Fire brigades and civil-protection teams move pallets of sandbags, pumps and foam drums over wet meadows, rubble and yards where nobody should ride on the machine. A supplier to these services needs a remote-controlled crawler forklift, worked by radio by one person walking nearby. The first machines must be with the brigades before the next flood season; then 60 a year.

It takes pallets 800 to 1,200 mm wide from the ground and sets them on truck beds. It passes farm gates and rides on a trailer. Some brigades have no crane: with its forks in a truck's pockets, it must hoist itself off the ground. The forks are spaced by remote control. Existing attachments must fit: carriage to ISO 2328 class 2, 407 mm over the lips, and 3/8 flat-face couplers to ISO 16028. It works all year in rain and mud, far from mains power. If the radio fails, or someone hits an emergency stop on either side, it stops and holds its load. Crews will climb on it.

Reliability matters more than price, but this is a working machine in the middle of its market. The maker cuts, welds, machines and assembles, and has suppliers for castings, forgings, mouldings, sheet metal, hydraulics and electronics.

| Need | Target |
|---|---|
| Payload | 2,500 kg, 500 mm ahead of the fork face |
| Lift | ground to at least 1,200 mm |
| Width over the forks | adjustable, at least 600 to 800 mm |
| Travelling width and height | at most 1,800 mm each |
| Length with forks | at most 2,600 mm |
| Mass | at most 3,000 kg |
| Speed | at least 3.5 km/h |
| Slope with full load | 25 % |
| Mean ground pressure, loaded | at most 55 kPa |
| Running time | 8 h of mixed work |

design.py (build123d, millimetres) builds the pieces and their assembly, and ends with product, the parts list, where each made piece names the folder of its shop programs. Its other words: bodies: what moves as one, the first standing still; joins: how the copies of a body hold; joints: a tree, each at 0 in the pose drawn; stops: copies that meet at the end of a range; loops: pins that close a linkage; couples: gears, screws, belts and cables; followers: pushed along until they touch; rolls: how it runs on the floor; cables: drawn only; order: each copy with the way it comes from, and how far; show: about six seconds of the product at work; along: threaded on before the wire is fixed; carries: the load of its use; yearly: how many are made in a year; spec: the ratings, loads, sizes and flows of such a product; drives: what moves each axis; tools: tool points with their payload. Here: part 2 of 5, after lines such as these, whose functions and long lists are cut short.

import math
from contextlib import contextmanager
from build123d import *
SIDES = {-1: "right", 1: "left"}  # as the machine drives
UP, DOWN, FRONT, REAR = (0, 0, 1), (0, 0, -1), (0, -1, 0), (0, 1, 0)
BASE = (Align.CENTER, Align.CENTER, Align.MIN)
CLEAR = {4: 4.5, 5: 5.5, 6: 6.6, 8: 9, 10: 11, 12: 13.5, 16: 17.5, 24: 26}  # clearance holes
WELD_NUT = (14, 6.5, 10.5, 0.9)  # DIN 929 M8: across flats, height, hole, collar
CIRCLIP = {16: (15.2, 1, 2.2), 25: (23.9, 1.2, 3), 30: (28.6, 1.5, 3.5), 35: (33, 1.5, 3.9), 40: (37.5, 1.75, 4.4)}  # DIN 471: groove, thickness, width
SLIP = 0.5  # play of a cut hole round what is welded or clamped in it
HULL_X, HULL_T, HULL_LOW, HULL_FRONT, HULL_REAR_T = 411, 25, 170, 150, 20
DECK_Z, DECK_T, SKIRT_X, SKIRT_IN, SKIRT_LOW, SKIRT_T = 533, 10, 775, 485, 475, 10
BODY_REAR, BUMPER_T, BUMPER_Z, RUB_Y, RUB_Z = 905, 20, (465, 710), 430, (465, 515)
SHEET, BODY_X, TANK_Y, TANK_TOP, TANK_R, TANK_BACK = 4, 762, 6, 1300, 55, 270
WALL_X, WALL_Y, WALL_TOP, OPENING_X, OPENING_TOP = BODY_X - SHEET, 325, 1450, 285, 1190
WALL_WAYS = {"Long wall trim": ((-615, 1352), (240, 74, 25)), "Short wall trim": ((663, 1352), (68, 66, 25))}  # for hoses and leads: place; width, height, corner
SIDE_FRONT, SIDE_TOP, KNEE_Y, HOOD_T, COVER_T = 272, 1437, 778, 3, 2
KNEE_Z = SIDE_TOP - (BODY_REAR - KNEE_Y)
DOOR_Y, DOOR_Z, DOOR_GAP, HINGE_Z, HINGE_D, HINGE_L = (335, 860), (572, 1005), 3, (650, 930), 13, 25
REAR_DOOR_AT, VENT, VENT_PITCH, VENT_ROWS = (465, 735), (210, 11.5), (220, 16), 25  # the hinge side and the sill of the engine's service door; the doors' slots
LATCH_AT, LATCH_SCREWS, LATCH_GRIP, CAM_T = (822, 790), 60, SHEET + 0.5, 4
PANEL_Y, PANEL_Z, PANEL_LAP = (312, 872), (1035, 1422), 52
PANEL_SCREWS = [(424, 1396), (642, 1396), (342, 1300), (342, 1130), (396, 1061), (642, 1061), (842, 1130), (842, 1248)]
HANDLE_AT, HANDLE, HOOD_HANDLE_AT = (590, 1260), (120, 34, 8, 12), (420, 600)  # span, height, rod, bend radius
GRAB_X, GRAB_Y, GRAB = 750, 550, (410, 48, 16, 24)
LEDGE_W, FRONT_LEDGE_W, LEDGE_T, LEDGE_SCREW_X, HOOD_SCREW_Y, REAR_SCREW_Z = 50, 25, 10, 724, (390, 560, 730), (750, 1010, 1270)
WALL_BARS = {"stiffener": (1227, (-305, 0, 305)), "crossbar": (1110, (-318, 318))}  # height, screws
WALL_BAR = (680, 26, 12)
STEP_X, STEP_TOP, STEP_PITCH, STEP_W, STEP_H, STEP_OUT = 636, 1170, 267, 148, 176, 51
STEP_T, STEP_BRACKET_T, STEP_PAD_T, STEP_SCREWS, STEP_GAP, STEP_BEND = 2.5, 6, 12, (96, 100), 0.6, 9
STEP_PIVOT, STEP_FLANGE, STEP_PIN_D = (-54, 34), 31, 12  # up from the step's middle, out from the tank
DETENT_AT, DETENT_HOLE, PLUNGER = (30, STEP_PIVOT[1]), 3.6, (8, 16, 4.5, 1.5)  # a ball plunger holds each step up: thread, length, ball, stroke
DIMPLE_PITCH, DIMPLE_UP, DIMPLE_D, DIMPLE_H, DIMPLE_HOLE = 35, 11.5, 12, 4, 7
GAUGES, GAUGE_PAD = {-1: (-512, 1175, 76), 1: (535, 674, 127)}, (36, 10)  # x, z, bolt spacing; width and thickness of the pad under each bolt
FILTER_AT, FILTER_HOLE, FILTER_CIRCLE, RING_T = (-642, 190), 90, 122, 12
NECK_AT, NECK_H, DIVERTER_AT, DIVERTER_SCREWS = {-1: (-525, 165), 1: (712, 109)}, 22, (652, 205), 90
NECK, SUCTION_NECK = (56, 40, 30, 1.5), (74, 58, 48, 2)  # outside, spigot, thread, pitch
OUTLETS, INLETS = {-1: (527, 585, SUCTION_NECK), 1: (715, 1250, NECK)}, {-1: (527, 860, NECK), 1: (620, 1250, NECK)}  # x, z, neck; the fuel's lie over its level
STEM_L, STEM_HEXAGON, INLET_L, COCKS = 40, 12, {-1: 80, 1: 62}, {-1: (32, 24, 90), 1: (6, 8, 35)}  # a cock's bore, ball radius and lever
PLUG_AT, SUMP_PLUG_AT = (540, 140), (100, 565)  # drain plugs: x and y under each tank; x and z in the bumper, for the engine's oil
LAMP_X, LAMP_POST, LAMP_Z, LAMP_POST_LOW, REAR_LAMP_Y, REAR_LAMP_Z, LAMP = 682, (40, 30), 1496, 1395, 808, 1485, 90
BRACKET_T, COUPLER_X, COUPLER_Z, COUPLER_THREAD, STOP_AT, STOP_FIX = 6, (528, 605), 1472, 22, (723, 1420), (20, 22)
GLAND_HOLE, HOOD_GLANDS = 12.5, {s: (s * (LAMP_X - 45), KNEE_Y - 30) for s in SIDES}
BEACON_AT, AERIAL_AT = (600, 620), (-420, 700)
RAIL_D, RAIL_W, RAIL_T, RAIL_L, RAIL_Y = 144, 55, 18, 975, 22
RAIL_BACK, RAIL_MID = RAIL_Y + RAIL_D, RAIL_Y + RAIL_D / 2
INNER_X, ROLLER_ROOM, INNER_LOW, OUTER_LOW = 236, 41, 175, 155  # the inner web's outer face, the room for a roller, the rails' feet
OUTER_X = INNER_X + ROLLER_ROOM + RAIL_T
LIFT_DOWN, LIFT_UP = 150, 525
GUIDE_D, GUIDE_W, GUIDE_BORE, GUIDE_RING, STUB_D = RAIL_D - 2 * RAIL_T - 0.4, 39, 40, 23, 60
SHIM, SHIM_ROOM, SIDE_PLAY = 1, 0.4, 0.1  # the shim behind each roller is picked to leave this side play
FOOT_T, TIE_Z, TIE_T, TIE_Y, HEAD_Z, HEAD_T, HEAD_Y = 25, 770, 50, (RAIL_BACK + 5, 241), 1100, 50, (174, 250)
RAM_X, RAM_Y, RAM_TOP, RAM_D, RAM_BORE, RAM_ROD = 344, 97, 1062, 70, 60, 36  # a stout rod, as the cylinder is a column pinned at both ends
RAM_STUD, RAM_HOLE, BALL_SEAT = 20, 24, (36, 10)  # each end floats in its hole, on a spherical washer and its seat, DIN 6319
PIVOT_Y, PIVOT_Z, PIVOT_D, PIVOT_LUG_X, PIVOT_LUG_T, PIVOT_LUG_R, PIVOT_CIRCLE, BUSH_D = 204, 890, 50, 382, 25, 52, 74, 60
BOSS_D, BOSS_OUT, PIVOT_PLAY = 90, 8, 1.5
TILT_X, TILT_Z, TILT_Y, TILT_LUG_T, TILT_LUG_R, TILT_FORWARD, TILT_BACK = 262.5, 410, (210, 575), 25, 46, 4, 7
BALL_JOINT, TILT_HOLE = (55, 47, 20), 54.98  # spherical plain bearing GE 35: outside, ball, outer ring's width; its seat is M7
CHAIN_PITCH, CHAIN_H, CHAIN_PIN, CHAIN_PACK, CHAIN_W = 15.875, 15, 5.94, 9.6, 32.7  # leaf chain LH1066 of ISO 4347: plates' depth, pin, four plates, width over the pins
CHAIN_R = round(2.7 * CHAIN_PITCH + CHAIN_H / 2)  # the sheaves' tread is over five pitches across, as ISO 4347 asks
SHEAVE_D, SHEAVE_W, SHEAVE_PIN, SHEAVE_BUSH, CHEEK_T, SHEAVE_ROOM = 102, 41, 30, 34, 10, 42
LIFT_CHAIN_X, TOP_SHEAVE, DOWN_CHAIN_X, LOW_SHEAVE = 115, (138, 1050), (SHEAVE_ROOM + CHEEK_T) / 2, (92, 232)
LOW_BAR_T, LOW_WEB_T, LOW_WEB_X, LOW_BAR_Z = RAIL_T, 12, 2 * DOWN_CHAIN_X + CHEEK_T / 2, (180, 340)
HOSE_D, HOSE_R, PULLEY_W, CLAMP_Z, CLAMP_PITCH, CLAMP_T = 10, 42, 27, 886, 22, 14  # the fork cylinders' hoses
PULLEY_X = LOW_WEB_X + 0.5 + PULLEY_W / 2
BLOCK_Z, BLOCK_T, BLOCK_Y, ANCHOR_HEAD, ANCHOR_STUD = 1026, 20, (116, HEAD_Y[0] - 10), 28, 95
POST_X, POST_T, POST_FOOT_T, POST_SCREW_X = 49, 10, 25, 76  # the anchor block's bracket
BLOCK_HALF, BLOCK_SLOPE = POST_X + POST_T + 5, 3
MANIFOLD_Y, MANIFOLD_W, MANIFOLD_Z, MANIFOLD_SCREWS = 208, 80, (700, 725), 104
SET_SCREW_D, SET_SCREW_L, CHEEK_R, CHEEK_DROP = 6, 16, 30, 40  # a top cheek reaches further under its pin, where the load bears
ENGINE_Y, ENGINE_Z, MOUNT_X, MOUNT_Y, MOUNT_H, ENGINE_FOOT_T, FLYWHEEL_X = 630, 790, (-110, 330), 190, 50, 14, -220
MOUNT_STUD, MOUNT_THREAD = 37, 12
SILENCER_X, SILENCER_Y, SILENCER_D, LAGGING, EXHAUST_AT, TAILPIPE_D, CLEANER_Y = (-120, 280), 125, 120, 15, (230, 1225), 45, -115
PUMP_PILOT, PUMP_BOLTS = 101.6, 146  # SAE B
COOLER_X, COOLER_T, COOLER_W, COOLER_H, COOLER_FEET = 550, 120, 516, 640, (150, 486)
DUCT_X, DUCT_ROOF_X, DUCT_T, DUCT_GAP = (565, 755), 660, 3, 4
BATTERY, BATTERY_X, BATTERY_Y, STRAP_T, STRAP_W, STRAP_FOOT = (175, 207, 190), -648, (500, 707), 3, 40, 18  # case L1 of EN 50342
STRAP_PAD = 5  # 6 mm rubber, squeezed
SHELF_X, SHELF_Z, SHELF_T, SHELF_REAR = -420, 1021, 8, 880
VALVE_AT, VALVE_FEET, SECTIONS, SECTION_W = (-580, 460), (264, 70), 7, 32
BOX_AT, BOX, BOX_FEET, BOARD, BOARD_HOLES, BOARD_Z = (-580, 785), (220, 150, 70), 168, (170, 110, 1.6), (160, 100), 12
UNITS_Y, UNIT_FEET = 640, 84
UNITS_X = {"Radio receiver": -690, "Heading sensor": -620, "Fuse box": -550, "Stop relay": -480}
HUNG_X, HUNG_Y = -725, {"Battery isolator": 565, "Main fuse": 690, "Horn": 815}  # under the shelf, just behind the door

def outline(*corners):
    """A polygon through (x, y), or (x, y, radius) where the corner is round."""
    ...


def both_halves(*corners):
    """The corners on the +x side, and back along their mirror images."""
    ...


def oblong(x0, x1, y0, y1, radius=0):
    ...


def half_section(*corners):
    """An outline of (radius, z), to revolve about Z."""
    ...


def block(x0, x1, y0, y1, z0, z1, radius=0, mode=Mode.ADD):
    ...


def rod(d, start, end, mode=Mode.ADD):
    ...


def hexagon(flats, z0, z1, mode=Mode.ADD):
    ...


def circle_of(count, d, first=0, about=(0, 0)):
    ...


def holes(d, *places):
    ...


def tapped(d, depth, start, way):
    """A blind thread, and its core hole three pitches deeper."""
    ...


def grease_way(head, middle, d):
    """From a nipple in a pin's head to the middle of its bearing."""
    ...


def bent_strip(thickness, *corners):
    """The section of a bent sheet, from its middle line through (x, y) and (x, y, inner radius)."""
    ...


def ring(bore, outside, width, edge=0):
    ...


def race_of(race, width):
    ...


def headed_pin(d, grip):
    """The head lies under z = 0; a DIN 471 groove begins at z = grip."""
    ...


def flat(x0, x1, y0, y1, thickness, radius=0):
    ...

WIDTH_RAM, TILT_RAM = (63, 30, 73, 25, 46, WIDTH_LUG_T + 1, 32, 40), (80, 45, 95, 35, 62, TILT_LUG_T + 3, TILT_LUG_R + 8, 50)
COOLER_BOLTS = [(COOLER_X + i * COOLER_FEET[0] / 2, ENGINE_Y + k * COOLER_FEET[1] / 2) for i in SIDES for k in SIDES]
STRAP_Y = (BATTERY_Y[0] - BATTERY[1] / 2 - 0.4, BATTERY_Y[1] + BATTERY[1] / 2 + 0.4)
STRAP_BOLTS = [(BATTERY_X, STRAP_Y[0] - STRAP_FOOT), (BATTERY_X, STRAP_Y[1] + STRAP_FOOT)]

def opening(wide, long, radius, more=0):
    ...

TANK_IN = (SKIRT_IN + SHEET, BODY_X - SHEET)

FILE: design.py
def tank_back(s):
    with BuildPart() as plate:
        extrude(oblong(*TANK_IN, DECK_Z, TANK_TOP - SHEET), SHEET)
        for x, z, neck in (OUTLETS[s], INLETS[s]):
            holes(neck[1] + SLIP, (x, z))
    return plate.part


def make_oil_tank_back():
    return tank_back(-1)


def make_fuel_tank_back():
    return tank_back(1)


def make_tank_floor():
    with BuildPart() as plate:
        extrude(oblong(*TANK_IN, TANK_Y + SHEET, TANK_BACK - SHEET), SHEET)
        holes(NECK[1] + SLIP, PLUG_AT)
    return plate.part


def tank_neck(outside, spigot, thread, _):
    with BuildPart() as neck:
        revolve(half_section((thread / 2, -SHEET), (spigot / 2 - 0.5, -SHEET), (spigot / 2, 0.5 - SHEET), (spigot / 2, 0), (outside / 2, 0), (outside / 2, NECK_H - 1), (outside / 2 - 1, NECK_H), (thread / 2, NECK_H)), Axis.Z)
    return neck.part


def make_tank_neck():
    return tank_neck(*NECK)


def make_suction_neck():
    return tank_neck(*SUCTION_NECK)


def make_filter_ring():
    with BuildPart() as plate:
        Cylinder(73, RING_T, align=BASE)
        Hole(FILTER_HOLE / 2)
        holes(8, *circle_of(4, FILTER_CIRCLE, 45))
    return plate.part


def make_return_filter():
    with BuildPart() as head:
        revolve(half_section((0, -200), (42, -200, 12), (42, 0), (71, 0), (71, 10), (51, 10, 2), (51, 88), (54, 90), (54, 96), (0, 96)), Axis.Z)
        rod(34, (0, 0, 58), (0, -56, 58))
        rod(20, (0, -56, 58), (0, -64, 58))  # plug of the gauge port
        rod(22, (0, 0, 50), (-60, 0, 50))  # plug of the spare inlet
        rod(44, (0, 0, 45), (0, 68, 45))  # inlet
        for turn in (45 + 90 * i + 14 * k for i in range(4) for k in SIDES):  # a rib on each side of a screw
            extrude(Rot(0, 0, turn) * half_section((49, 9), (70, 9), (70, 12), (49, 44)), 1.5, both=True)
        holes(CLEAR[8], *circle_of(4, FILTER_CIRCLE, 45))
    return head.part


def make_return_filter_lid():
    with BuildPart() as lid:
        revolve(half_section((0, 96), (52, 96), (52, 104, 3), (20, 112), (0, 112)), Axis.Z)
        hexagon(24, 112, 120)
    return lid.part


def neck_fitting(*corners, neck=NECK):
    """Its face seals on the neck with a bonded washer, which is left out."""
    r = neck[2] / 2
    with BuildPart() as fitting:
        revolve(half_section((0, -16), (r - 1, -16), (r, -15), (r, 0), *corners), Axis.Z)
    return fitting.part


def make_breather():
    with BuildPart() as breather:
        add(neck_fitting((38, 0), (38, 4), (19, 4), (19, 14), (24, 14), (24, 50, 7), (11, 52), (11, 70, 4), (0, 70), neck=SUCTION_NECK))
        for x, y in circle_of(6, 62):  # the screws of its flange
            rod(8, (x, y, 4), (x, y, 7))
    return breather.part


def make_fuel_cap():
    return neck_fitting((32, 0, 2), (32, 20, 8), (14, 28), (0, 28))


def make_drain_plug():  # DIN 908
    with BuildPart() as plug:
        add(neck_fitting((18, 0), (18, 4), (0, 4)))
        hexagon(17, -5, 4, Mode.SUBTRACT)
    return plug.part


def stem_fitting(neck, nose, length):  # its stem reaches through the cross wall, so that its hexagon lies in the bay
    r = neck[2] / 2 + 4
    with BuildPart() as fitting:
        add(neck_fitting((r, 0), (r, STEM_L), (nose / 2, STEM_L), (nose / 2, length), (0, length), neck=neck))
        hexagon(2 * r + 3, STEM_L, STEM_L + STEM_HEXAGON)
    return fitting.part


BALL_AT = {s: STEM_L + STEM_HEXAGON + ball + 3 for s, (_, ball, _) in COCKS.items()}
COCK_L = {s: BALL_AT[s] + ball + 9 for s, (_, ball, _) in COCKS.items()}


def cock_body(s):
    bore, ball, _ = COCKS[s]
    with BuildPart() as body:
        add(stem_fitting(OUTLETS[s][2], 2 * ball + 10, COCK_L[s]))
        Hole(bore / 2)
        with Locations((0, 0, BALL_AT[s])):
            Sphere(ball + 0.03, mode=Mode.SUBTRACT)
        rod(8.06, (0, 0, BALL_AT[s]), (0, -ball - 6, BALL_AT[s]), Mode.SUBTRACT)
    return body.part


def cock_lever(s):
    (bore, ball, lever), z = COCKS[s], BALL_AT[s]
    with BuildPart() as key:
        with Locations((0, 0, z)):
            Sphere(ball)
        rod(8, (0, 0, z), (0, -ball - 14, z))
        extrude(Plane.XZ.offset(ball + 14) * oblong(-9, 9, z - 9, z + lever, 6), 4)
        rod(bore, (0, 0, z - ball - 1), (0, 0, z + ball + 1), Mode.SUBTRACT)
    return key.part


def make_gauge_pad():
    half = GAUGE_PAD[0] / 2
    with BuildPart() as pad:
        extrude(oblong(-half, half, -half, half, 3), GAUGE_PAD[1])
        Hole(5)
    return pad.part


def level_gauge(spacing):
    with BuildPart() as body:
        with BuildSketch():
            SlotCenterToCenter(spacing, 30, rotation=90)
        extrude(amount=18)
        block(-7, 7, 14 - spacing / 2, spacing / 2 - 14, 8, 18, mode=Mode.SUBTRACT)
        holes(10.4, *[(0, k * spacing / 2) for k in SIDES])
    return body.part


def sight_glass(spacing):
    with BuildPart() as glass:
        block(-7, 7, 14 - spacing / 2, spacing / 2 - 14, 8, 17)
    return glass.part


def make_gauge_bolt():
    with BuildPart() as bolt:
        hexagon(17, 0, 6)
        rod(10, (0, 0, 0), (0, 0, -32))
        rod(4, (0, 0, -4), (0, 0, -32), Mode.SUBTRACT)
    return bolt.part


def make_diverter_valve():
    with BuildPart() as valve:
        block(-DIVERTER_SCREWS / 2 - 10, DIVERTER_SCREWS / 2 + 10, -28, 28, 0, 10, 5)
        block(-33, 33, -28, 28, 10, 82, 6)
        rod(44, (0, 0, 82), (0, 0, 128))
        rod(22, (0, 0, 128), (0, 0, 138))
        for x, z in ((-16, 30), (16, 30), (0, 60)):
            rod(13, (x, -28, z), (x, -33, z))
        holes(CLEAR[8], *[(k * DIVERTER_SCREWS / 2, 0) for k in SIDES])
    return valve.part


def make_valve_pad():
    with BuildPart() as pad:
        extrude(oblong(-65, 65, -30, 30, 6), RING_T)
        holes(8, *[(k * DIVERTER_SCREWS / 2, 0) for k in SIDES])
    return pad.part


# ---------------------------------------------------------------- folding steps: Y up, Z out from the tank
STEP_EAR_X = STEP_W / 2 - STEP_T - STEP_GAP
STEP_TAIL = STEP_PIVOT[0] - (STEP_PIVOT[1] - STEP_PAD_T - STEP_BRACKET_T)  # folded out, the tail meets the bracket
STEP_HOLES = [(i * STEP_SCREWS[0] / 2, k * STEP_SCREWS[1] / 2) for i in SIDES for k in SIDES]


def make_mounting_pad():
    with BuildPart() as pad:
        extrude(oblong(-65, 65, -75, 75, 6), STEP_PAD_T)
        holes(8, *STEP_HOLES)
    return pad.part


def make_step_bracket():
    t, (up, out) = STEP_BRACKET_T, STEP_PIVOT
    back, ear, low = STEP_PAD_T + t / 2, STEP_EAR_X - t / 2, t / 2 - STEP_H / 2
    body = STEP_EAR_X - t - STEP_BEND - 3
    with BuildPart() as bracket:
        extrude(Plane.XZ.offset(-70) * bent_strip(t, (-ear, out + 11), (-ear, back, STEP_BEND), (ear, back, STEP_BEND), (ear, out + 11)), 70 - up + 11)
        extrude(Plane.YZ * outline((up - 11, 0), (70, 0), (70, out + 11, 10), (up - 11, out + 11, 10)), STEP_W, both=True, mode=Mode.INTERSECT)
        extrude(Plane.YZ * bent_strip(t, (up, back), (low, back, STEP_BEND), (low, STEP_OUT)), body, both=True)
        block(-STEP_W / 2, STEP_W / 2, low - t / 2, low + t / 2, back + t + STEP_BEND, STEP_OUT)  # the lip is as wide as the tread
        holes(CLEAR[8], *STEP_HOLES)
        rod(STEP_PIN_D + 0.1, (-STEP_W, up, out), (STEP_W, up, out), Mode.SUBTRACT)
        rod(PLUNGER[0], (0, *DETENT_AT), (STEP_W, *DETENT_AT), Mode.SUBTRACT)
    return bracket.part


DIMPLES = [((i - 1.5) * DIMPLE_PITCH, (k - 1.5) * DIMPLE_PITCH + DIMPLE_UP) for i in range(4) for k in range(4)]


def make_step_tread():
    side, face = (STEP_W - STEP_T) / 2, STEP_OUT - STEP_T / 2
    with BuildPart() as tread:
        extrude(Plane.XZ.offset(-STEP_H / 2) * bent_strip(STEP_T, (-side, STEP_OUT - STEP_FLANGE), (-side, face, STEP_T), (side, face, STEP_T), (side, STEP_OUT - STEP_FLANGE)), STEP_H / 2 - STEP_TAIL)
        for z, mode in ((STEP_OUT - STEP_T, Mode.ADD), (STEP_OUT, Mode.SUBTRACT)):
            with Locations(*[(x, y, z - DIMPLE_H) for x, y in DIMPLES]):
                Cone(DIMPLE_D / 2, DIMPLE_D / 2 + DIMPLE_H, DIMPLE_H, align=BASE, mode=mode)
        holes(DIMPLE_HOLE, *DIMPLES)
        rod(STEP_PIN_D + 0.2, (-STEP_W, *STEP_PIVOT), (STEP_W, *STEP_PIVOT), Mode.SUBTRACT)
        rod(DETENT_HOLE, (0, *DETENT_AT), (STEP_W, *DETENT_AT), Mode.SUBTRACT)
    return tread.part


STEP_PIN_HALF = STEP_W / 2 + 0.2  # the screws seat on the pin's ends, and leave the tread free


def make_step_pin():
    with BuildPart() as pin:
        Cylinder(STEP_PIN_D / 2, 2 * STEP_PIN_HALF)
        chamfer(pin.edges().filter_by(GeomType.CIRCLE), 0.4)
        for k in SIDES:
            tapped(8, 19, (0, 0, k * STEP_PIN_HALF), (0, 0, -k))
    return pin.part


def make_ball_plunger():
    d, length, ball, stroke = PLUNGER
    lip = 0.06 * ball
    mouth = math.sqrt((ball / 2) ** 2 - (ball / 2 - stroke - lip) ** 2) + 0.02
    with BuildPart() as body:
        rod(d, (0, 0, 0), (0, 0, -length))
        chamfer(body.edges().filter_by(GeomType.CIRCLE), 0.08 * d)
        rod(2 * mouth, (0, 0, 0), (0, 0, -lip), Mode.SUBTRACT)  # rolled in, it keeps the ball
        rod(ball + 0.1, (0, 0, -lip), (0, 0, -lip - 0.6 * length), Mode.SUBTRACT)  # room for the spring
        block(-d, d, -0.6, 0.6, -length, 1.5 - length, mode=Mode.SUBTRACT)
    return body.part


def make_plunger_ball():
    with BuildPart() as ball:
        with Locations((0, 0, PLUNGER[3] - PLUNGER[2] / 2)):
            Sphere(PLUNGER[2] / 2)
    return ball.part


# ---------------------------------------------------------------- walls, covers and doors
def make_cross_wall():
    with BuildPart() as wall:
        extrude(outline(*both_halves((OPENING_X, OPENING_TOP, 8), (OPENING_X, DECK_Z), (WALL_X, DECK_Z), (WALL_X, WALL_TOP, 6))), SHEET)
        for spot, size in WALL_WAYS.values():
            extrude(Pos(*spot) * opening(*size), SHEET, mode=Mode.SUBTRACT)
        for s in SIDES:
            for x, z, neck in (OUTLETS[s], INLETS[s]):  # the tanks' fittings pass here
                holes(neck[0], (s * x, z))
        holes(CLEAR[8], *[(x, z) for z, screws in WALL_BARS.values() for x in screws])
    return wall.part


def wall_bar(screws):
    with BuildPart() as bar:
        Box(*WALL_BAR, align=BASE)
        holes(8, *[(x, 0) for x in screws])
    return bar.part


def make_wall_stiffener():
    return wall_bar(WALL_BARS["stiffener"][1])


def make_wall_crossbar():
    return wall_bar(WALL_BARS["crossbar"][1])


def panel_outline(inset, radius):
    (y0, y1), (z0, z1), corner = PANEL_Y, PANEL_Z, 105 - 0.6 * inset
    return outline(*[(*p, radius) for p in ((y0 + inset, z0 + inset), (y1 - inset, z0 + inset), (y1 - inset, z1 - inset - corner), (y1 - inset - corner, z1 - inset), (y0 + inset, z1 - inset))])


def make_side_wall():
    with BuildPart() as wall:
        extrude(outline((SIDE_FRONT, DECK_Z), (BODY_REAR, DECK_Z), (BODY_REAR, KNEE_Z), (KNEE_Y, SIDE_TOP, 4), (SIDE_FRONT, SIDE_TOP, 4)), SHEET)
        extrude(oblong(*DOOR_Y, *DOOR_Z, 8), SHEET, mode=Mode.SUBTRACT)
        extrude(panel_outline(PANEL_LAP, 15), SHEET, mode=Mode.SUBTRACT)
        holes(WELD_NUT[2], *PANEL_SCREWS)
    return wall.part


def make_side_panel():
    with BuildPart() as panel:
        extrude(panel_outline(0, 8), COVER_T)
        holes(CLEAR[8], *PANEL_SCREWS)
    return panel.part


def door(vented):
    with BuildPart() as leaf:
        with BuildSketch():
            add(oblong(DOOR_Y[0] + DOOR_GAP, DOOR_Y[1] - DOOR_GAP, DOOR_Z[0] + DOOR_GAP, DOOR_Z[1] - DOOR_GAP, 5))
            if vented:  # the cooler's air comes in at the rear door and leaves at the left one
                with Locations((580, sum(DOOR_Z) / 2)), GridLocations(*VENT_PITCH, 2, VENT_ROWS):
                    SlotOverall(*VENT, mode=Mode.SUBTRACT)
        extrude(amount=SHEET)
        holes(22.5, LATCH_AT)
        holes(4, *[(LATCH_AT[0], LATCH_AT[1] + k * LATCH_SCREWS / 2) for k in SIDES])
    return leaf.part


def make_door():
    return door(False)


def make_vented_door():
    return door(True)


def make_door_stop():
    return flat(DOOR_Y[1] - 15, DOOR_Y[1] + 20, 610, 720, SHEET, 3)


def make_hinge_pin_half():
    return ring(6.05, HINGE_D, HINGE_L, 0.2)


def make_hinge_socket_half():
    return ring(6.2, HINGE_D, HINGE_L, 0.2)


def make_latch_housing():
    with BuildPart() as housing:
        block(-22, 22, -43, 43, 0, 8, 6)
        rod(22, (0, 0, 0), (0, 0, -LATCH_GRIP))
        Hole(6.05)
        with Locations(*[(0, k * LATCH_SCREWS / 2, 8) for k in SIDES]):
            CounterBoreHole(CLEAR[4] / 2, 4.2, 4)
    return housing.part


def make_latch_handle():
    with BuildPart() as handle:
        block(-9, 9, -23, 14, 8, 15, 5)
        rod(12, (0, 0, 8), (0, 0, -LATCH_GRIP))
        block(-4, 4, -4, 4, -LATCH_GRIP - CAM_T, -LATCH_GRIP)
        rod(5, (0, 0, -LATCH_GRIP - CAM_T), (0, 0, 6), Mode.SUBTRACT)
    return handle.part


def make_latch_cam():
    with BuildPart() as cam:
        block(-11, 55, -11, 11, -LATCH_GRIP - CAM_T, -LATCH_GRIP, 8)
        block(-4.05, 4.05, -4.05, 4.05, -LATCH_GRIP - CAM_T, -LATCH_GRIP, mode=Mode.SUBTRACT)
    return cam.part


def make_hood_ledge():
    with BuildPart() as ledge:
        extrude(oblong(WALL_X - LEDGE_W, WALL_X, WALL_Y + SHEET, KNEE_Y - 10), LEDGE_T)
        holes(8, *[(LEDGE_SCREW_X, y) for y in HOOD_SCREW_Y])
    return ledge.part


def make_front_ledge():  # on the cross wall, it carries the hood's front edge under a person
    return flat(LEDGE_W - WALL_X, WALL_X - LEDGE_W, WALL_Y + SHEET, WALL_Y + SHEET + FRONT_LEDGE_W, LEDGE_T)


def make_rear_post():
    with BuildPart() as post:
        extrude(oblong(WALL_X - LEDGE_W, WALL_X, DECK_Z, KNEE_Z - 5), LEDGE_T)
        holes(8, *[(LEDGE_SCREW_X, z) for z in REAR_SCREW_Z])
    return post.part


HOOD_TOP = SIDE_TOP + HOOD_T
HOOD_KNEE = math.tan(math.radians(22.5)) * HOOD_T  # how far the knee's outer corner lies behind the inner one


def make_hood():
    knee, top, drop = KNEE_Y + HOOD_KNEE / 2, SIDE_TOP + HOOD_T / 2, BODY_REAR - KNEE_Y
    with BuildPart() as hood:
        extrude(bent_strip(HOOD_T, (WALL_Y + SHEET + 1, top), (knee, top, 4), (knee + drop, top - drop)), BODY_X, both=True)
        for d, x, y in [(CLEAR[8], s * LEDGE_SCREW_X, y) for s in SIDES for y in HOOD_SCREW_Y] + [(CLEAR[12], *BEACON_AT), (CLEAR[12], *AERIAL_AT)] + [(GLAND_HOLE, *spot) for spot in HOOD_GLANDS.values()]:
            rod(d, (y, SIDE_TOP, x), (y, HOOD_TOP, x), Mode.SUBTRACT)
    return hood.part


def make_cable_gland():  # M12 x 1.5
    with BuildPart() as gland:
        revolve(half_section((3, -8), (6, -8), (6, 5.5), (8.4, 5.5), (8.4, 17), (6, 22), (3, 22)), Axis.Z)
        hexagon(15, 0, 3.5)
        Hole(3.05)
    return gland.part


def make_rear_cover():
    (hinge, sill), wide, high = REAR_DOOR_AT, DOOR_Y[1] - DOOR_Y[0], DOOR_Z[1] - DOOR_Z[0]
    with BuildPart() as cover:
        with BuildSketch():
            add(oblong(-BODY_X, BODY_X, BUMPER_Z[1] + 2, KNEE_Z - 4, 5))
            add(oblong(hinge - wide, hinge, sill, sill + high, 8), mode=Mode.SUBTRACT)
            with Locations((hinge - wide - 300, sill + high / 2)), GridLocations(*VENT_PITCH, 2, VENT_ROWS):
                SlotOverall(*VENT, mode=Mode.SUBTRACT)
        extrude(amount=SHEET)
        holes(TAILPIPE_D + 19, EXHAUST_AT)
        holes(CLEAR[8], *[(s * LEDGE_SCREW_X, z) for s in SIDES for z in REAR_SCREW_Z])
    return cover.part


def bow(span, height, d, radius):
    with BuildPart() as piece:
        with BuildLine() as line:
            FilletPolyline((-span / 2, 0, 0), (-span / 2, 0, height), (span / 2, 0, height), (span / 2, 0, 0), radius=radius)
        with BuildSketch(Pos(-span / 2, 0, 0)):
            Circle(d / 2)
        sweep(path=line.line)
    return piece.part


def make_handle():
    return bow(*HANDLE)


def make_grab_rail():
    return bow(*GRAB)


# ---------------------------------------------------------------- fittings on top
def make_front_lamp_post():
    with BuildPart() as post:
        block(-LAMP_POST[0] / 2, LAMP_POST[0] / 2, -LAMP_POST[1] / 2, LAMP_POST[1] / 2, LAMP_POST_LOW - LAMP_Z, 0)
        tapped(8, 18, (0, 0, 0), DOWN)
    return post.part


REAR_POST_L = REAR_LAMP_Z - HOOD_TOP + REAR_LAMP_Y - KNEE_Y - HOOD_KNEE


def make_rear_lamp_post():
    half = LAMP_POST[1] / 2
    with BuildPart() as post:
        extrude(Plane.YZ * outline((-half, 0), (half, 0), (half, -REAR_POST_L - half), (-half, half - REAR_POST_L)), LAMP_POST[0] / 2, both=True)
        tapped(8, 18, (0, 0, 0), DOWN)
    return post.part


LAMP_FACE = Plane.XZ.offset(14) * Pos(0, 16 + LAMP / 2)


def make_work_lamp():
    with BuildPart() as lamp:
        extrude(LAMP_FACE * oblong(-LAMP / 2, LAMP / 2, -LAMP / 2, LAMP / 2, 12), -24)
        extrude(LAMP_FACE * oblong(6 - LAMP / 2, LAMP / 2 - 6, 6 - LAMP / 2, LAMP / 2 - 6, 8), -4, mode=Mode.SUBTRACT)
        for k in range(-3, 4):  # cooling fins
            block(11 * k - 1.5, 11 * k + 1.5, 10, 28, 26, 6 + LAMP)
        block(-20, 20, -12, 12, 0, 16, 3)
        rod(10, (-27, 0, 8), (27, 0, 8))  # swivel bolt
        rod(8, (0, 0, 0), (0, 0, -14))
    return lamp.part


def make_work_lamp_lens():
    with BuildPart() as lens:
        extrude(LAMP_FACE * Pos(0, 0, -4) * oblong(6 - LAMP / 2, LAMP / 2 - 6, 6 - LAMP / 2, LAMP / 2 - 6, 8), 3)
        with Locations(*[LAMP_FACE * Pos(x, y, -1) for x, y in [(0, 0), *circle_of(8, 52, 22.5)]]):
            Cone(9, 5, 3, align=BASE)
    return lens.part


def make_top_bracket():
    with BuildPart() as plate:
        extrude(outline((490, 1440, 6), (490, 1497, 6), (622, 1497, 6), (622, 1450, 6), (WALL_X, 1450, 4), (WALL_X, 1385), (655, 1385, 6), (622, 1425, 6)), BRACKET_T)
        holes(COUPLER_THREAD + SLIP, *[(x, COUPLER_Z) for x in COUPLER_X])
        holes(4, *[(STOP_AT[0] + k * STOP_FIX[0], STOP_AT[1] + k * STOP_FIX[1]) for k in SIDES])
    return plate.part


def make_coupler():
    with BuildPart() as coupler:
        hexagon(27, 0, 10)
        revolve(half_section((0, -22), (COUPLER_THREAD / 2, -22), (COUPLER_THREAD / 2, 10), (12.5, 10), (12.5, 24), (10, 26), (10, 34, 2), (0, 34)), Axis.Z)
    return coupler.part


def make_coupler_nut():
    with BuildPart() as nut:
        hexagon(27, 0, 8)
        Hole(COUPLER_THREAD / 2)
    return nut.part


def make_stop_box():
    with BuildPart() as box:
        block(-34, 34, -34, 34, 0, 27, 5)
        block(-31.5, 31.5, -31.5, 31.5, 2.5, 27, 3, Mode.SUBTRACT)
        holes(CLEAR[4], *[(i * STOP_FIX[0], k * STOP_FIX[1]) for i in SIDES for k in SIDES])
    return box.part


def make_stop_box_lid():
    with BuildPart() as lid:
        block(-34, 34, -34, 34, 27, 53, 5)
        fillet(lid.edges().group_by(Axis.Z)[-1], 2)
        block(-31.5, 31.5, -31.5, 31.5, 27, 50.5, 3, Mode.SUBTRACT)
        rod(29.5, (0, 0, 30), (0, 0, 62))
        rod(18.2, (0, 0, 40), (0, 0, 62), Mode.SUBTRACT)
        rod(22.2, (0, 0, 40), (0, 0, 48), Mode.SUBTRACT)
        with Locations((0, 0, 53)), GridLocations(55, 55, 2, 2):
            Cylinder(3, 3, mode=Mode.SUBTRACT)
    return lid.part


def make_stop_button():
    with BuildPart() as button:
        revolve(half_section((0, 45), (11, 45), (11, 48), (9, 48), (9, 68), (20, 68, 1.5), (20, 82, 7), (8, 82), (7, 81), (0, 81)), Axis.Z)
    return button.part


def studded(*corners):
    with BuildPart() as unit:
        revolve(half_section((0, -18), (6, -18), (6, 0), *corners), Axis.Z)
    return unit.part


def make_beacon():
    return studded((42, 0), (42, 22), (37, 24), (35, 100, 12), (0, 100))


def make_aerial():
    return studded((32, 0), (28, 26, 12), (0, 26))


# ---------------------------------------------------------------- engine bay
ENGINE_FOOT = DECK_Z + MOUNT_H - ENGINE_Z
FAN_Z = 100


def make_engine():
    """Four cylinders; the crankshaft is the X axis."""
    with BuildPart() as engine:
        block(-140, 370, -110, 110, -120, 210, 15)  # crankcase
        block(-100, 300, -90, 90, -215, -120, 25)  # sump
        block(-130, 360, -85, 85, 210, 300, 12)  # head
        block(-115, 345, -60, 60, 300, 365, 25)  # rocker cover
        block(370, 400, -120, 120, -90, 180, 10)  # gear case
        rod(350, (FLYWHEEL_X, 0, 0), (-140, 0, 0))  # flywheel housing
        rod(90, (-140, -130, -20), (60, -130, -20))  # starter
        rod(125, (250, 155, 130), (390, 155, 130))  # alternator
        rod(80, (200, 100, 0), (200, 200, 0))  # oil filter, dipstick and filler face the rear door
        rod(10, (100, 100, -80), (100, 160, 70))
        rod(40, (20, 90, 10), (20, 170, 90))
        block(120, 290, -170, -110, 70, 190, 10)  # injection pump
        for y in (-105, 105):  # manifolds
            rod(56, (-90, y, 255), (320, y, 255))
        rod(130, (400, 0, 0), (425, 0, 0))  # pulley
        rod(90, (400, 0, FAN_Z), (462, 0, FAN_Z))
        with Locations(*[Pos(448, 0, FAN_Z) * Rot(60 * k, 0, 0) * Pos(0, 0, 110) * Rot(0, 0, 20) for k in range(6)]):
            Box(4, 64, 150)  # fan blades
        for x in MOUNT_X:
            block(x - 30, x + 30, -MOUNT_Y - 30, MOUNT_Y + 30, ENGINE_FOOT, ENGINE_FOOT + ENGINE_FOOT_T, 10)
            block(x - 30, x + 30, -110, 110, ENGINE_FOOT, -120)
            for k in SIDES:
                rod(CLEAR[12], (x, k * MOUNT_Y, ENGINE_FOOT), (x, k * MOUNT_Y, ENGINE_FOOT + ENGINE_FOOT_T), Mode.SUBTRACT)
        rod(PUMP_PILOT, (FLYWHEEL_X, 0, 0), (FLYWHEEL_X + 12, 0, 0), Mode.SUBTRACT)
        for k in SIDES:
            rod(12, (FLYWHEEL_X, k * PUMP_BOLTS / 2, 0), (FLYWHEEL_X + 26, k * PUMP_BOLTS / 2, 0), Mode.SUBTRACT)
    return engine.part

def make_air_cleaner():
    with BuildPart() as cleaner:
        rod(150, (-50, CLEANER_Y, 470), (270, CLEANER_Y, 470))
        fillet(cleaner.edges().filter_by(GeomType.CIRCLE), 15)
        rod(50, (110, -105, 470), (110, -105, 300))
        block(85, 135, -125, -88, 283, 300)
        rod(50, (-50, CLEANER_Y, 470), (-100, CLEANER_Y, 470))
    return cleaner.part


def exhaust(more, end):
    """The can with its two pipes, the can so much thicker all round and the pipes half as much."""
    x, z = EXHAUST_AT[0], EXHAUST_AT[1] - ENGINE_Z
    with BuildPart() as shape:
        rod(SILENCER_D + 2 * more, (SILENCER_X[0] - more, SILENCER_Y, z), (SILENCER_X[1] + more, SILENCER_Y, z))
        fillet(shape.edges().filter_by(GeomType.CIRCLE), 12 + more)
        rod(TAILPIPE_D + more, (110, 118, z), (110, 118, 300 + more))
        rod(TAILPIPE_D + more, (x, SILENCER_Y, z), (x, end - ENGINE_Y, z))
    return shape.part


def make_silencer():
    x, z, end = EXHAUST_AT[0], EXHAUST_AT[1] - ENGINE_Z, BODY_REAR + 15
    with BuildPart() as silencer:
        add(exhaust(0, end))
        block(85, 135, 88, 143, 283, 300)
        rod(TAILPIPE_D - 4, (x, SILENCER_Y + 50, z), (x, end - ENGINE_Y, z), Mode.SUBTRACT)
    return silencer.part


def make_silencer_jacket():  # mineral wool in a stainless skin keeps its outside near 100 C
    with BuildPart() as jacket:
        add(exhaust(LAGGING, BODY_REAR - 8))
        add(exhaust(0, BODY_REAR), mode=Mode.SUBTRACT)
    return jacket.part


def make_engine_mount():  # rubber between two steel plates, drawn as one piece
    with BuildPart() as mount:
        revolve(half_section((0, -MOUNT_STUD), (6, -MOUNT_STUD), (6, 0), (37.5, 0), (37.5, 4), (34, MOUNT_H / 2, 30), (37.5, MOUNT_H - 4), (37.5, MOUNT_H), (6, MOUNT_H), (6, MOUNT_H - MOUNT_THREAD), (0, MOUNT_H - MOUNT_THREAD)), Axis.Z)
    return mount.part


def make_pump():
    """The shaft is the Z axis."""
    with BuildPart() as pump:
        with BuildSketch():
            SlotCenterToCenter(PUMP_BOLTS, 34)
            Circle(66)
        extrude(amount=14)
        rod(PUMP_PILOT - 0.05, (0, 0, 0), (0, 0, -9.5))
        block(-58, 58, -72, 72, 14, 170, 25)
        block(-60, 60, -66, 66, 170, 215, 12)
        block(-30, 30, 72, 115, 60, 170, 6)  # load-sensing regulator
        rod(20, (0, 60, 35), (0, 85, 35))  # case drain
        rod(46, (0, -60, 192), (0, -85, 192))  # suction
        rod(32, (0, 60, 192), (0, 85, 192))  # pressure
        holes(CLEAR[12], *[(k * PUMP_BOLTS / 2, 0) for k in SIDES])
    return pump.part


def make_cooler():
    """Water radiator and oil cooler side by side; the fan turns in the cowl and blows through them into the duct."""
    fan, half, face, lip = ENGINE_Z + FAN_Z - DECK_Z, COOLER_W / 2, COOLER_T / 2, COOLER_H + DUCT_GAP + DUCT_T + 3
    with BuildPart() as cooler:
        block(-face, face, -half, half, 6, COOLER_H, 8)
        block(-face - 45, -face, -225, 225, fan - 225, fan + 225)
        rod(400, (-face - 45, 0, fan), (-face, 0, fan), Mode.SUBTRACT)
        block(face - 10, face, -228, 228, COOLER_H, lip)
        block(face - 10, face + 60, -228, 228, lip, lip + 2)  # it laps the duct's roof
        with Locations((face, 0, 325)), GridLocations(1, 30, 1, 15):
            Box(12, 12, 520, mode=Mode.SUBTRACT)
        for k in SIDES:
            block(-COOLER_FEET[0] / 2 - 12, COOLER_FEET[0] / 2 + 12, k * COOLER_FEET[1] / 2 - 15, k * COOLER_FEET[1] / 2 + 15, 0, 6, 6)
        rod(45, (0, 100, COOLER_H), (0, 100, COOLER_H + 22))  # pressure cap
        block(-face - 90, -face - 30, 215, 262, 380, 540, 8)  # the expansion bottle is read and filled at the rear door
        rod(32, (-face - 65, 241, 540), (-face - 65, 241, 558))
        for x, y in COOLER_BOLTS:
            rod(CLEAR[8], (x - COOLER_X, y - ENGINE_Y, 0), (x - COOLER_X, y - ENGINE_Y, 6), Mode.SUBTRACT)
    return cooler.part


DUCT_ROOF_Z, DUCT_Y = DECK_Z + COOLER_H + DUCT_GAP, COOLER_W / 2 + DUCT_GAP  # the duct leads the hot air to the vented door


def make_duct_side():
    return flat(*DUCT_X, DECK_Z, DUCT_ROOF_Z, DUCT_T)


def make_duct_roof():  # it is short, so that the cooler lifts out
    return flat(DUCT_ROOF_X, DUCT_X[1], ENGINE_Y - DUCT_Y - DUCT_T, ENGINE_Y + DUCT_Y + DUCT_T, DUCT_T)


BATTERY_POLE = (55, 75)


def make_battery():
    with BuildPart() as battery:
        block(-BATTERY[0] / 2, BATTERY[0] / 2, -BATTERY[1] / 2, BATTERY[1] / 2, 0, BATTERY[2], 6)
        for k in SIDES:
            rod(17, (BATTERY_POLE[0], k * BATTERY_POLE[1], BATTERY[2]), (BATTERY_POLE[0], k * BATTERY_POLE[1], BATTERY[2] + 18))
    return battery.part


def make_battery_kerb():
    return flat(-6, 6, BATTERY_Y[0] - 90, BATTERY_Y[1] + 90, 10)


STRAP_TOP = DECK_Z + BATTERY[2] + STRAP_PAD + STRAP_T


def make_strap_pad():
    return flat(-STRAP_W / 2, STRAP_W / 2, STRAP_Y[0] + 10, STRAP_Y[1] - 10, STRAP_PAD)


def make_battery_strap():
    front, rear, foot, top = STRAP_Y[0] - 1.5, STRAP_Y[1] + 1.5, DECK_Z + STRAP_T / 2, STRAP_TOP - STRAP_T / 2
    with BuildPart() as strap:
        extrude(bent_strip(STRAP_T, (front - 30, foot), (front, foot, 3), (front, top, 3), (rear, top, 3), (rear, foot, 3), (rear + 30, foot)), STRAP_W / 2, both=True)
        for _, y in STRAP_BOLTS:
            rod(CLEAR[8], (y, DECK_Z, 0), (y, DECK_Z + STRAP_T, 0), Mode.SUBTRACT)
    return strap.part


VALVE_BOLTS = [(VALVE_AT[0] + i * VALVE_FEET[0] / 2, VALVE_AT[1] + k * VALVE_FEET[1] / 2) for i in SIDES for k in SIDES]
SHELF_SCREWS = [(BOX_AT[0], BOX_AT[1] + k * BOX_FEET / 2) for k in SIDES] + [(x, UNITS_Y + k * UNIT_FEET / 2) for x in UNITS_X.values() for k in SIDES]
HUNG_SCREWS = [(HUNG_X, y + k * UNIT_FEET / 2) for y in HUNG_Y.values() for k in SIDES]
SECTION_X = [(k - (SECTIONS - 1) / 2) * SECTION_W for k in range(SECTIONS)]
VALVE_PORT, VALVE_H = 24, 112


def make_shelf():
    with BuildPart() as shelf:
        extrude(outline((-WALL_X, WALL_Y + SHEET), (SHELF_X, WALL_Y + SHEET), (SHELF_X, SHELF_REAR, 10), (-WALL_X, SHELF_REAR)), SHELF_T)
        holes(8, *VALVE_BOLTS)
        holes(6, *SHELF_SCREWS, *HUNG_SCREWS)
    return shelf.part


def make_shelf_leg():
    return flat(SHELF_X - 90, SHELF_X - 15, DECK_Z, SHELF_Z - SHELF_T, SHELF_T)


def make_valve_bank():
    half = SECTIONS * SECTION_W / 2
    with BuildPart() as bank:
        block(-half - 32, half + 32, -48, 48, 0, 12, 6)
        block(-half - 8, half + 8, -44, 44, 12, 85)
        for x in SECTION_X:
            block(x - 15, x + 15, -48, 48, 12, 92)
            rod(28, (x, -112, 45), (x, 112, 45))  # proportional coils
            for k in SIDES:
                rod(20, (x, k * VALVE_PORT, 92), (x, k * VALVE_PORT, VALVE_H))
        for z in (32, 66):  # pressure and tank ports
            rod(28, (half, 0, z), (half + 30, 0, z))
        rod(12, (half, -21, 49), (half + 22, -21, 49))  # load signal
        holes(CLEAR[8], *[(x - VALVE_AT[0], y - VALVE_AT[1]) for x, y in VALVE_BOLTS])
    return bank.part


def flanged_unit(wide, high):
    with BuildPart() as unit:
        block(-12, 12, -UNIT_FEET / 2 - 8, UNIT_FEET / 2 + 8, 0, 4, 5)
        block(-wide / 2, wide / 2, -33, 33, 0, high, 6)
        rod(18, (0, 0, high), (0, 0, high + 14))  # plug, key or cap
        holes(CLEAR[6], *[(0, k * UNIT_FEET / 2) for k in SIDES])
    return unit.part


UNIT_SIZE = {"Radio receiver": (64, 110), "Heading sensor": (50, 30), "Fuse box": (64, 60), "Stop relay": (60, 60), "Battery isolator": (60, 50), "Main fuse": (36, 30), "Horn": (60, 40)}
BOARD_SCREWS = [(i * BOARD_HOLES[0] / 2, k * BOARD_HOLES[1] / 2) for i in SIDES for k in (-1, 0, 1)]
LID_SCREWS = [(i * (BOX[0] / 2 - 8), k * (BOX[1] / 2 - 8)) for i in SIDES for k in SIDES]
SOCKET_H = (12, 12, 12, 12, 7, 7)
GLAND_Y, GLAND_Z, BOARD_SOCKETS = [21 * (k - 2.5) for k in range(6)], 52, [(60, 17 * (k - 2.5)) for k in range(6)]
RELAY_SOCKET = (-58, -44)  # its gland is in the front wall


def make_controller_box():
    x, y, z = BOX[0] / 2, BOX[1] / 2, BOX[2]
    with BuildPart() as box:
        block(-x, x, -y, y, 0, z, 8)
        block(3 - x, x - 3, 3 - y, y - 3, 3, z, 5, Mode.SUBTRACT)
        for k in SIDES:
            block(-16, 16, *sorted((k * y, k * (BOX_FEET / 2 + 8))), 0, 4)
        for places, d, top, thread in ((BOARD_SCREWS, 7, BOARD_Z, 3), (LID_SCREWS, 13, z, 4)):
            for a, b in places:
                rod(d, (a, b, 3), (a, b, top))
                rod(thread, (a, b, top), (a, b, top - 2.5 * thread), Mode.SUBTRACT)
        for b in GLAND_Y:  # cable glands
            rod(19, (x, b, GLAND_Z), (x + 16, b, GLAND_Z))
            rod(9, (x - 3, b, GLAND_Z), (x + 16, b, GLAND_Z), Mode.SUBTRACT)
        rod(19, (RELAY_SOCKET[0], -y, GLAND_Z), (RELAY_SOCKET[0], -y - 16, GLAND_Z))
        rod(9, (RELAY_SOCKET[0], 3 - y, GLAND_Z), (RELAY_SOCKET[0], -y - 16, GLAND_Z), Mode.SUBTRACT)
        holes(CLEAR[6], *[(0, k * BOX_FEET / 2) for k in SIDES])
    return box.part


def make_controller_box_lid():
    with BuildPart() as lid:
        block(-BOX[0] / 2, BOX[0] / 2, -BOX[1] / 2, BOX[1] / 2, BOX[2], BOX[2] + 4, 8)
        holes(CLEAR[4], *LID_SCREWS)
    return lid.part


def make_controller_board():
    with BuildPart() as board:
        Box(*BOARD, align=BASE)
        holes(3.2, *BOARD_SCREWS)
    return board.part


# ---------------------------------------------------------------- mast
def make_mast_rail():
    """The web's back lies on y = 0."""
    half, inside = RAIL_D / 2, RAIL_D / 2 - RAIL_T
    with BuildPart() as rail:
        extrude(outline(*both_halves((half, 0), (half, RAIL_W), (inside, RAIL_W), (inside, RAIL_T))), RAIL_L)
    return rail.part


def make_mast_foot():
    """It carries the outer rails and the lift rods; the inner mast and its lowest rollers drop through its mouth."""
    mouth, web, front, rear = INNER_X + 3, OUTER_X - RAIL_T + 1, RAIL_Y + RAIL_T - 1, RAIL_BACK - RAIL_T + 1
    with BuildPart() as foot:
        extrude(outline(*both_halves((mouth, TIE_Y[0], 3), (mouth, rear), (web, rear), (web, front), (mouth, front), (mouth, RAIL_Y), (OUTER_X + 25, RAIL_Y, 15), (RAM_X + 36, RAM_Y - 35, 20), (RAM_X + 36, RAM_Y + 55, 20), (OUTER_X + 15, 220, 20))), FOOT_T)
        holes(RAM_HOLE, *[(s * RAM_X, RAM_Y) for s in SIDES])
    return foot.part


POST_SCREWS = [(s * POST_SCREW_X, y) for s in SIDES for y in (TIE_Y[0] + 16, TIE_Y[1] - 16)]


def make_mast_tie():
    with BuildPart() as tie:
        extrude(outline(*both_halves((INNER_X, TIE_Y[0]), (OUTER_X - RAIL_W, RAIL_BACK), (PIVOT_LUG_X, RAIL_BACK), (PIVOT_LUG_X, TIE_Y[1]))), TIE_T)
        holes(CLEAR[16], *[(s * LIFT_CHAIN_X, TOP_SHEAVE[0] + CHAIN_R) for s in SIDES])
        holes(CLEAR[12], *POST_SCREWS)
        for s in SIDES:
            tapped(8, 18, (s * MANIFOLD_SCREWS / 2, MANIFOLD_Y, 0), UP)
    return tie.part


def make_hose_manifold():  # it tees the two lift cylinders and holds their load
    with BuildPart() as manifold:
        block(-MANIFOLD_W / 2, MANIFOLD_W / 2, -22, 22, MANIFOLD_Z[0] - 20 - TIE_Z, 0, 3)
        block(-MANIFOLD_SCREWS / 2 - 10, MANIFOLD_SCREWS / 2 + 10, -22, 22, -10, 0, 3)
        holes(CLEAR[8], *[(s * MANIFOLD_SCREWS / 2, 0) for s in SIDES])
    return manifold.part


PIVOT_SCREWS, PIVOT_FLANGE, PIVOT_MIDDLE = circle_of(3, PIVOT_CIRCLE), 10, HULL_X + HULL_T / 2 - PIVOT_LUG_X


def make_pivot_lug():
    r = PIVOT_LUG_R
    with BuildPart() as lug:
        with BuildSketch():
            add(outline((PIVOT_Y - r, PIVOT_Z), (PIVOT_Y - r, TIE_Z - 15, 8), (PIVOT_Y + r, TIE_Z - 15, 12), (PIVOT_Y + r, PIVOT_Z)))
            with Locations((PIVOT_Y, PIVOT_Z)):
                Circle(r)
        extrude(amount=PIVOT_LUG_T)
        holes(PIVOT_D, (PIVOT_Y, PIVOT_Z))
        holes(10, *[(PIVOT_Y + y, PIVOT_Z + z) for y, z in PIVOT_SCREWS])
    return lug.part


def make_pivot_pin():
    r, end = PIVOT_D / 2 - 0.025, HULL_X + HULL_T - PIVOT_LUG_X + 2
    with BuildPart() as pin:
        revolve(half_section((0, -PIVOT_FLANGE), (47, -PIVOT_FLANGE), (48, 1 - PIVOT_FLANGE), (48, 0), (r, 0), (r, end - 2), (r - 1, end), (0, end)), Axis.Z)
        holes(CLEAR[10], *PIVOT_SCREWS)
        grease_way(-PIVOT_FLANGE, PIVOT_MIDDLE, PIVOT_D)
    return pin.part


def make_pivot_bush():
    r, bore, flange = (BUSH_D + 0.09) / 2, (PIVOT_D + 0.15) / 2, HULL_X - PIVOT_LUG_X - PIVOT_LUG_T - PIVOT_PLAY  # the bore closes by the press fit
    with BuildPart() as bush:
        revolve(half_section((bore + 0.5, -flange), (36, -flange), (36, 0), (r, 0), (r, HULL_T - 1.5), (r - 0.6, HULL_T), (bore, HULL_T), (bore, 0.5 - flange)), Axis.Z)
    return bush.part


def make_tilt_lug():
    with BuildPart() as lug:
        extrude(outline((RAIL_BACK, TILT_Z - 62), (TILT_Y[0] + TILT_LUG_R, TILT_Z - 42, 40), (TILT_Y[0] + TILT_LUG_R, TILT_Z + 42, 40), (RAIL_BACK, TILT_Z + 62)), TILT_LUG_T)
        holes(TILT_HOLE, (TILT_Y[0], TILT_Z))
    return lug.part


def make_tilt_bearing_outer_ring():
    outside, ball, wide = BALL_JOINT
    with BuildPart() as piece:
        Cylinder(outside / 2, wide)
        chamfer(piece.edges().filter_by(GeomType.CIRCLE), 1)
        Sphere(ball / 2 + 0.04, mode=Mode.SUBTRACT)
    return piece.part


def make_tilt_bearing_inner_ring():
    with BuildPart() as piece:
        Sphere(BALL_JOINT[1] / 2)
        Cylinder(BALL_JOINT[1], TILT_LUG_T, mode=Mode.INTERSECT)
        Hole(TILT_RAM[3] / 2)
    return piece.part


def make_lifting_eye():
    with BuildPart() as eye:
        extrude(outline((25, 1050, 5), (85, 1050, 5), (85, 1185, 28), (25, 1185, 28)), CHEEK_T)
        holes(30, (55, 1156))
    return eye.part


POST_FOOT_Z, POST_FRONT = TIE_Z + TIE_T, 100
CLAMP_Y = LOW_SHEAVE[0] + HOSE_R - CLAMP_PITCH / 2


def make_anchor_foot():
    with BuildPart() as foot:
        extrude(oblong(-POST_SCREW_X - 15, POST_SCREW_X + 15, *TIE_Y, 6), POST_FOOT_T)
        holes(12, *POST_SCREWS)
    return foot.part


def make_anchor_post():  # two of them stand under the chains' line, cranked forward between the lower crossbar's way and the crosshead's
    foot, under, over = POST_FOOT_Z + POST_FOOT_T, LOW_BAR_Z[1] + LIFT_UP + 10, HEAD_Z - LIFT_DOWN - 10
    with BuildPart() as post:
        extrude(outline((TIE_Y[0] + 5, foot), (TIE_Y[1] - 5, foot), (TIE_Y[1] - 5, under + 15, 15), (TIE_Y[0] + 15, over, 15), (BLOCK_Y[1] - 4, over, 8), (BLOCK_Y[1] - 4, BLOCK_Z), (BLOCK_Y[0] + 4, BLOCK_Z), (POST_FRONT, over, 30), (POST_FRONT, under, 5), (TIE_Y[0] + 5, under, 8)), POST_T)
        holes(6, (CLAMP_Y, CLAMP_Z))
    return post.part


def make_anchor_blank():
    with BuildPart() as plate:
        block(-BLOCK_HALF, BLOCK_HALF, *BLOCK_Y, 0, BLOCK_T)
        holes(CLEAR[16], *[(s * DOWN_CHAIN_X, LOW_SHEAVE[0] + CHAIN_R) for s in SIDES])
    return plate.part


def make_anchor_block():  # its rear edges are sloped, where the crosshead passes
    with BuildPart() as plate:
        add(make_anchor_blank())
        chamfer(plate.edges().filter_by(Axis.X).group_by(Axis.Y)[-1], BLOCK_SLOPE)
    return plate.part


def make_hose_clamp():
    with BuildPart() as clamp:
        block(-CLAMP_PITCH / 2 - 8, CLAMP_PITCH / 2 + 8, -8, 8, 0, CLAMP_T, 2)
        Hole(CLEAR[6] / 2)
        for k in SIDES:
            rod(HOSE_D, (k * CLAMP_PITCH / 2, -8, CLAMP_T / 2), (k * CLAMP_PITCH / 2, 8, CLAMP_T / 2), Mode.SUBTRACT)
    return clamp.part


def make_crosshead():
    inner, ear, neck = INNER_X - RAIL_W, OUTER_X + CHEEK_T + 4, RAIL_BACK + 6
    with BuildPart() as head:
        extrude(outline(*both_halves((inner - 20, HEAD_Y[0], 10), (inner, RAIL_BACK), (INNER_X, RAIL_BACK), (INNER_X + 4, neck), (ear, neck, 6), (ear, RAM_Y - 35, 8), (RAM_X + 44, RAM_Y - 35, 15), (RAM_X + 44, 200, 30), (OUTER_X + 25, HEAD_Y[1], 40))), HEAD_T)
        holes(RAM_HOLE, *[(s * RAM_X, RAM_Y) for s in SIDES])
    return head.part


def sheave_pin_hole(y, z, drop):
    holes(SHEAVE_PIN + 0.25, (y, z))
    rod(SET_SCREW_D, (y, z, CHEEK_T / 2), (y, z - drop, CHEEK_T / 2), Mode.SUBTRACT)  # a set screw keeps the pin from turning


def make_sheave_cheek():
    top, (y, z) = HEAD_Z + HEAD_T, TOP_SHEAVE
    with BuildPart() as cheek:
        extrude(outline((y - CHEEK_R, z - CHEEK_DROP, 24), (HEAD_Y[0], z - CHEEK_DROP, 24), (HEAD_Y[0], top), (HEAD_Y[0] + 40, top), (HEAD_Y[0] + 40, top + 22, 10), (y - 16, top + 22, 16)), CHEEK_T)
        sheave_pin_hole(y, z, CHEEK_DROP)
    return cheek.part


def make_lower_crossbar():
    return flat(LOW_WEB_X, INNER_X - RAIL_W, *LOW_BAR_Z, LOW_BAR_T)


def make_lower_web():  # between the two crossbars, and thinner, where the chains pass
    return flat(-LOW_WEB_X, LOW_WEB_X, *LOW_BAR_Z, LOW_WEB_T)


def make_lower_cheek():
    (y, z), back = LOW_SHEAVE, RAIL_BACK - LOW_WEB_T
    with BuildPart() as cheek:
        extrude(outline((y - CHEEK_R, z - CHEEK_R, 24), (back, z - CHEEK_R), (back, LOW_BAR_Z[1]), (back - 12, LOW_BAR_Z[1]), (y - CHEEK_R, z + 22, 30)), CHEEK_T)
        sheave_pin_hole(y, z, CHEEK_R)
    return cheek.part


def make_chain_sheave():
    bore, rim, tread, half, groove = SHEAVE_BUSH / 2, SHEAVE_D / 2, CHAIN_R - CHAIN_H / 2, SHEAVE_W / 2, math.ceil(1.05 * CHAIN_W) / 2
    with BuildPart() as sheave:
        revolve(half_section((bore + 0.5, -half), (rim - 1, -half), (rim, 1 - half), (rim, -groove), (tread, -groove), (tread, groove), (rim, groove), (rim, half - 1), (rim - 1, half), (bore + 0.5, half), (bore, half - 1), (bore, 1 - half)), Axis.Z)
    return sheave.part


def make_hose_pulley():
    bore, rim, floor, half = SHEAVE_PIN / 2 + 0.1, HOSE_R + 3, HOSE_R - HOSE_D / 2 - 0.2, PULLEY_W / 2
    grooves = [corner for z in (k * (HOSE_D / 2 + 1) for k in SIDES) for corner in ((rim, z - 5.2), (floor, z - 5.2, 5), (floor, z + 5.2, 5), (rim, z + 5.2))]
    with BuildPart() as pulley:
        revolve(half_section((bore, -half), (rim, -half), *grooves, (rim, half), (bore, half)), Axis.Z)
    return pulley.part


TOP_PIN_GRIP, LOW_PIN_GRIP = SHEAVE_ROOM + 2 * CHEEK_T, LOW_WEB_X + PULLEY_X + PULLEY_W / 2


def make_top_sheave_pin():
    return headed_pin(SHEAVE_PIN, TOP_PIN_GRIP + 0.5)


def make_lower_sheave_pin():
    return headed_pin(SHEAVE_PIN, LOW_PIN_GRIP + 0.5)


GUIDE_DISH = (GUIDE_W - GUIDE_RING) / 2
STUB_BASE = ROLLER_ROOM - SIDE_PLAY - GUIDE_W + GUIDE_DISH - SHIM


def make_roller_stub():
    r, (groove, thick, _) = GUIDE_BORE / 2 - 0.005, CIRCLIP[GUIDE_BORE]
    seat = STUB_BASE + SHIM + GUIDE_RING + SHIM_ROOM
    with BuildPart() as stub:
        revolve(half_section((0, 0), (STUB_D / 2, 0), (STUB_D / 2, STUB_BASE - 2), (24, STUB_BASE - 2), (24, STUB_BASE), (r, STUB_BASE), (r, seat), (groove / 2, seat), (groove / 2, seat + thick + 0.1), (r, seat + thick + 0.1), (r, seat + 5), (r - 1, seat + 6), (0, seat + 6)), Axis.Z)
    return stub.part


def make_mast_roller():  # its face takes the side thrust on the rail's web
    dish, low, high = STUB_D / 2 + 8, -GUIDE_DISH, GUIDE_RING + GUIDE_DISH
    with BuildPart() as roller:
        revolve(half_section((dish, 0), (dish + 3, low), (GUIDE_D / 2, low, 2), (GUIDE_D / 2, high, 2), (dish + 3, high), (dish, GUIDE_RING), *race_of(52, GUIDE_RING)), Axis.Z)
    return roller.part


RAM_CAP, RAM_PISTON = 12, 32
PIPE_SCREWS = [(k * 11, -RAM_D / 2 - 6, 990) for k in SIDES]
RAM_FOOT, STUD_OUT = OUTER_LOW + BALL_SEAT[1], 26
RAM_LOW, STUD_TOP, STUD_LOW = RAM_FOOT + 2 + LIFT_DOWN, HEAD_Z + HEAD_T + STUD_OUT, OUTER_LOW - FOOT_T - STUD_OUT


def make_lift_cylinder_barrel():
    """It hangs from the crosshead by its stud, with the rod downward."""
    gland, face = RAM_TOP - RAM_CAP - RAM_PISTON - LIFT_DOWN - LIFT_UP, -RAM_D / 2 - 6
    with BuildPart() as barrel:
        revolve(half_section((0, RAM_LOW), (RAM_D / 2, RAM_LOW, 2), (RAM_D / 2, RAM_TOP, 3), (RAM_STUD / 2, RAM_TOP), (RAM_STUD / 2, STUD_TOP), (0, STUD_TOP)), Axis.Z)
        block(-22, 22, face, 10 + face, 955, 1022, 2)  # hose-burst valve
        block(-8, 8, face, 10 + face, 1022, RAM_TOP - 4, 2)  # its way up to the port above the piston
        rod(12, (0, face + 1, 955), (0, face + 1, gland + 14))  # the transfer pipe, down to the port on the rod's side
        block(-10, 10, face - 7, 10 + face, gland - 8, gland + 14, 2)
        rod(RAM_BORE, (0, 0, gland), (0, 0, RAM_TOP - RAM_CAP), Mode.SUBTRACT)
        rod(RAM_ROD + 0.1, (0, 0, RAM_LOW), (0, 0, gland), Mode.SUBTRACT)
        for x, y, z in PIPE_SCREWS:
            rod(5, (x, y, z), (x, y + 7, z), Mode.SUBTRACT)
    return barrel.part


def make_lift_cylinder_rod():
    top = RAM_TOP - RAM_CAP - LIFT_DOWN
    with BuildPart() as plunger:
        revolve(half_section((0, STUD_LOW), (RAM_STUD / 2, STUD_LOW), (RAM_STUD / 2, RAM_FOOT), (RAM_ROD / 2, RAM_FOOT), (RAM_ROD / 2, top - RAM_PISTON), (RAM_BORE / 2 - 0.05, top - RAM_PISTON), (RAM_BORE / 2 - 0.05, top), (0, top)), Axis.Z)
        hexagon(8, STUD_LOW, STUD_LOW + 8, Mode.SUBTRACT)
    return plunger.part


def make_ball_seat():  # DIN 6319 D
    r = BALL_SEAT[0] / 2
    with BuildPart() as seat:
        revolve(half_section((11.6, 0), (r, 0), (r, 7.5), (r - 1, 7.5), (11.6, 4.2)), Axis.Z)
    return seat.part


def make_ball_washer():  # DIN 6319 C; its ball is drawn as a cone
    r, top = BALL_SEAT[0] / 2, BALL_SEAT[1]
    with BuildPart() as washer:
        revolve(half_section((10.5, 4.2), (11.6, 4.2), (r - 1, 7.5), (r, 8.2), (r, top), (10.5, top)), Axis.Z)
    return washer.part


RAM_PIPES, PIPE_END = ((0, -58, 1005), (-44, -58, 975)), 925  # where each pipe turns down
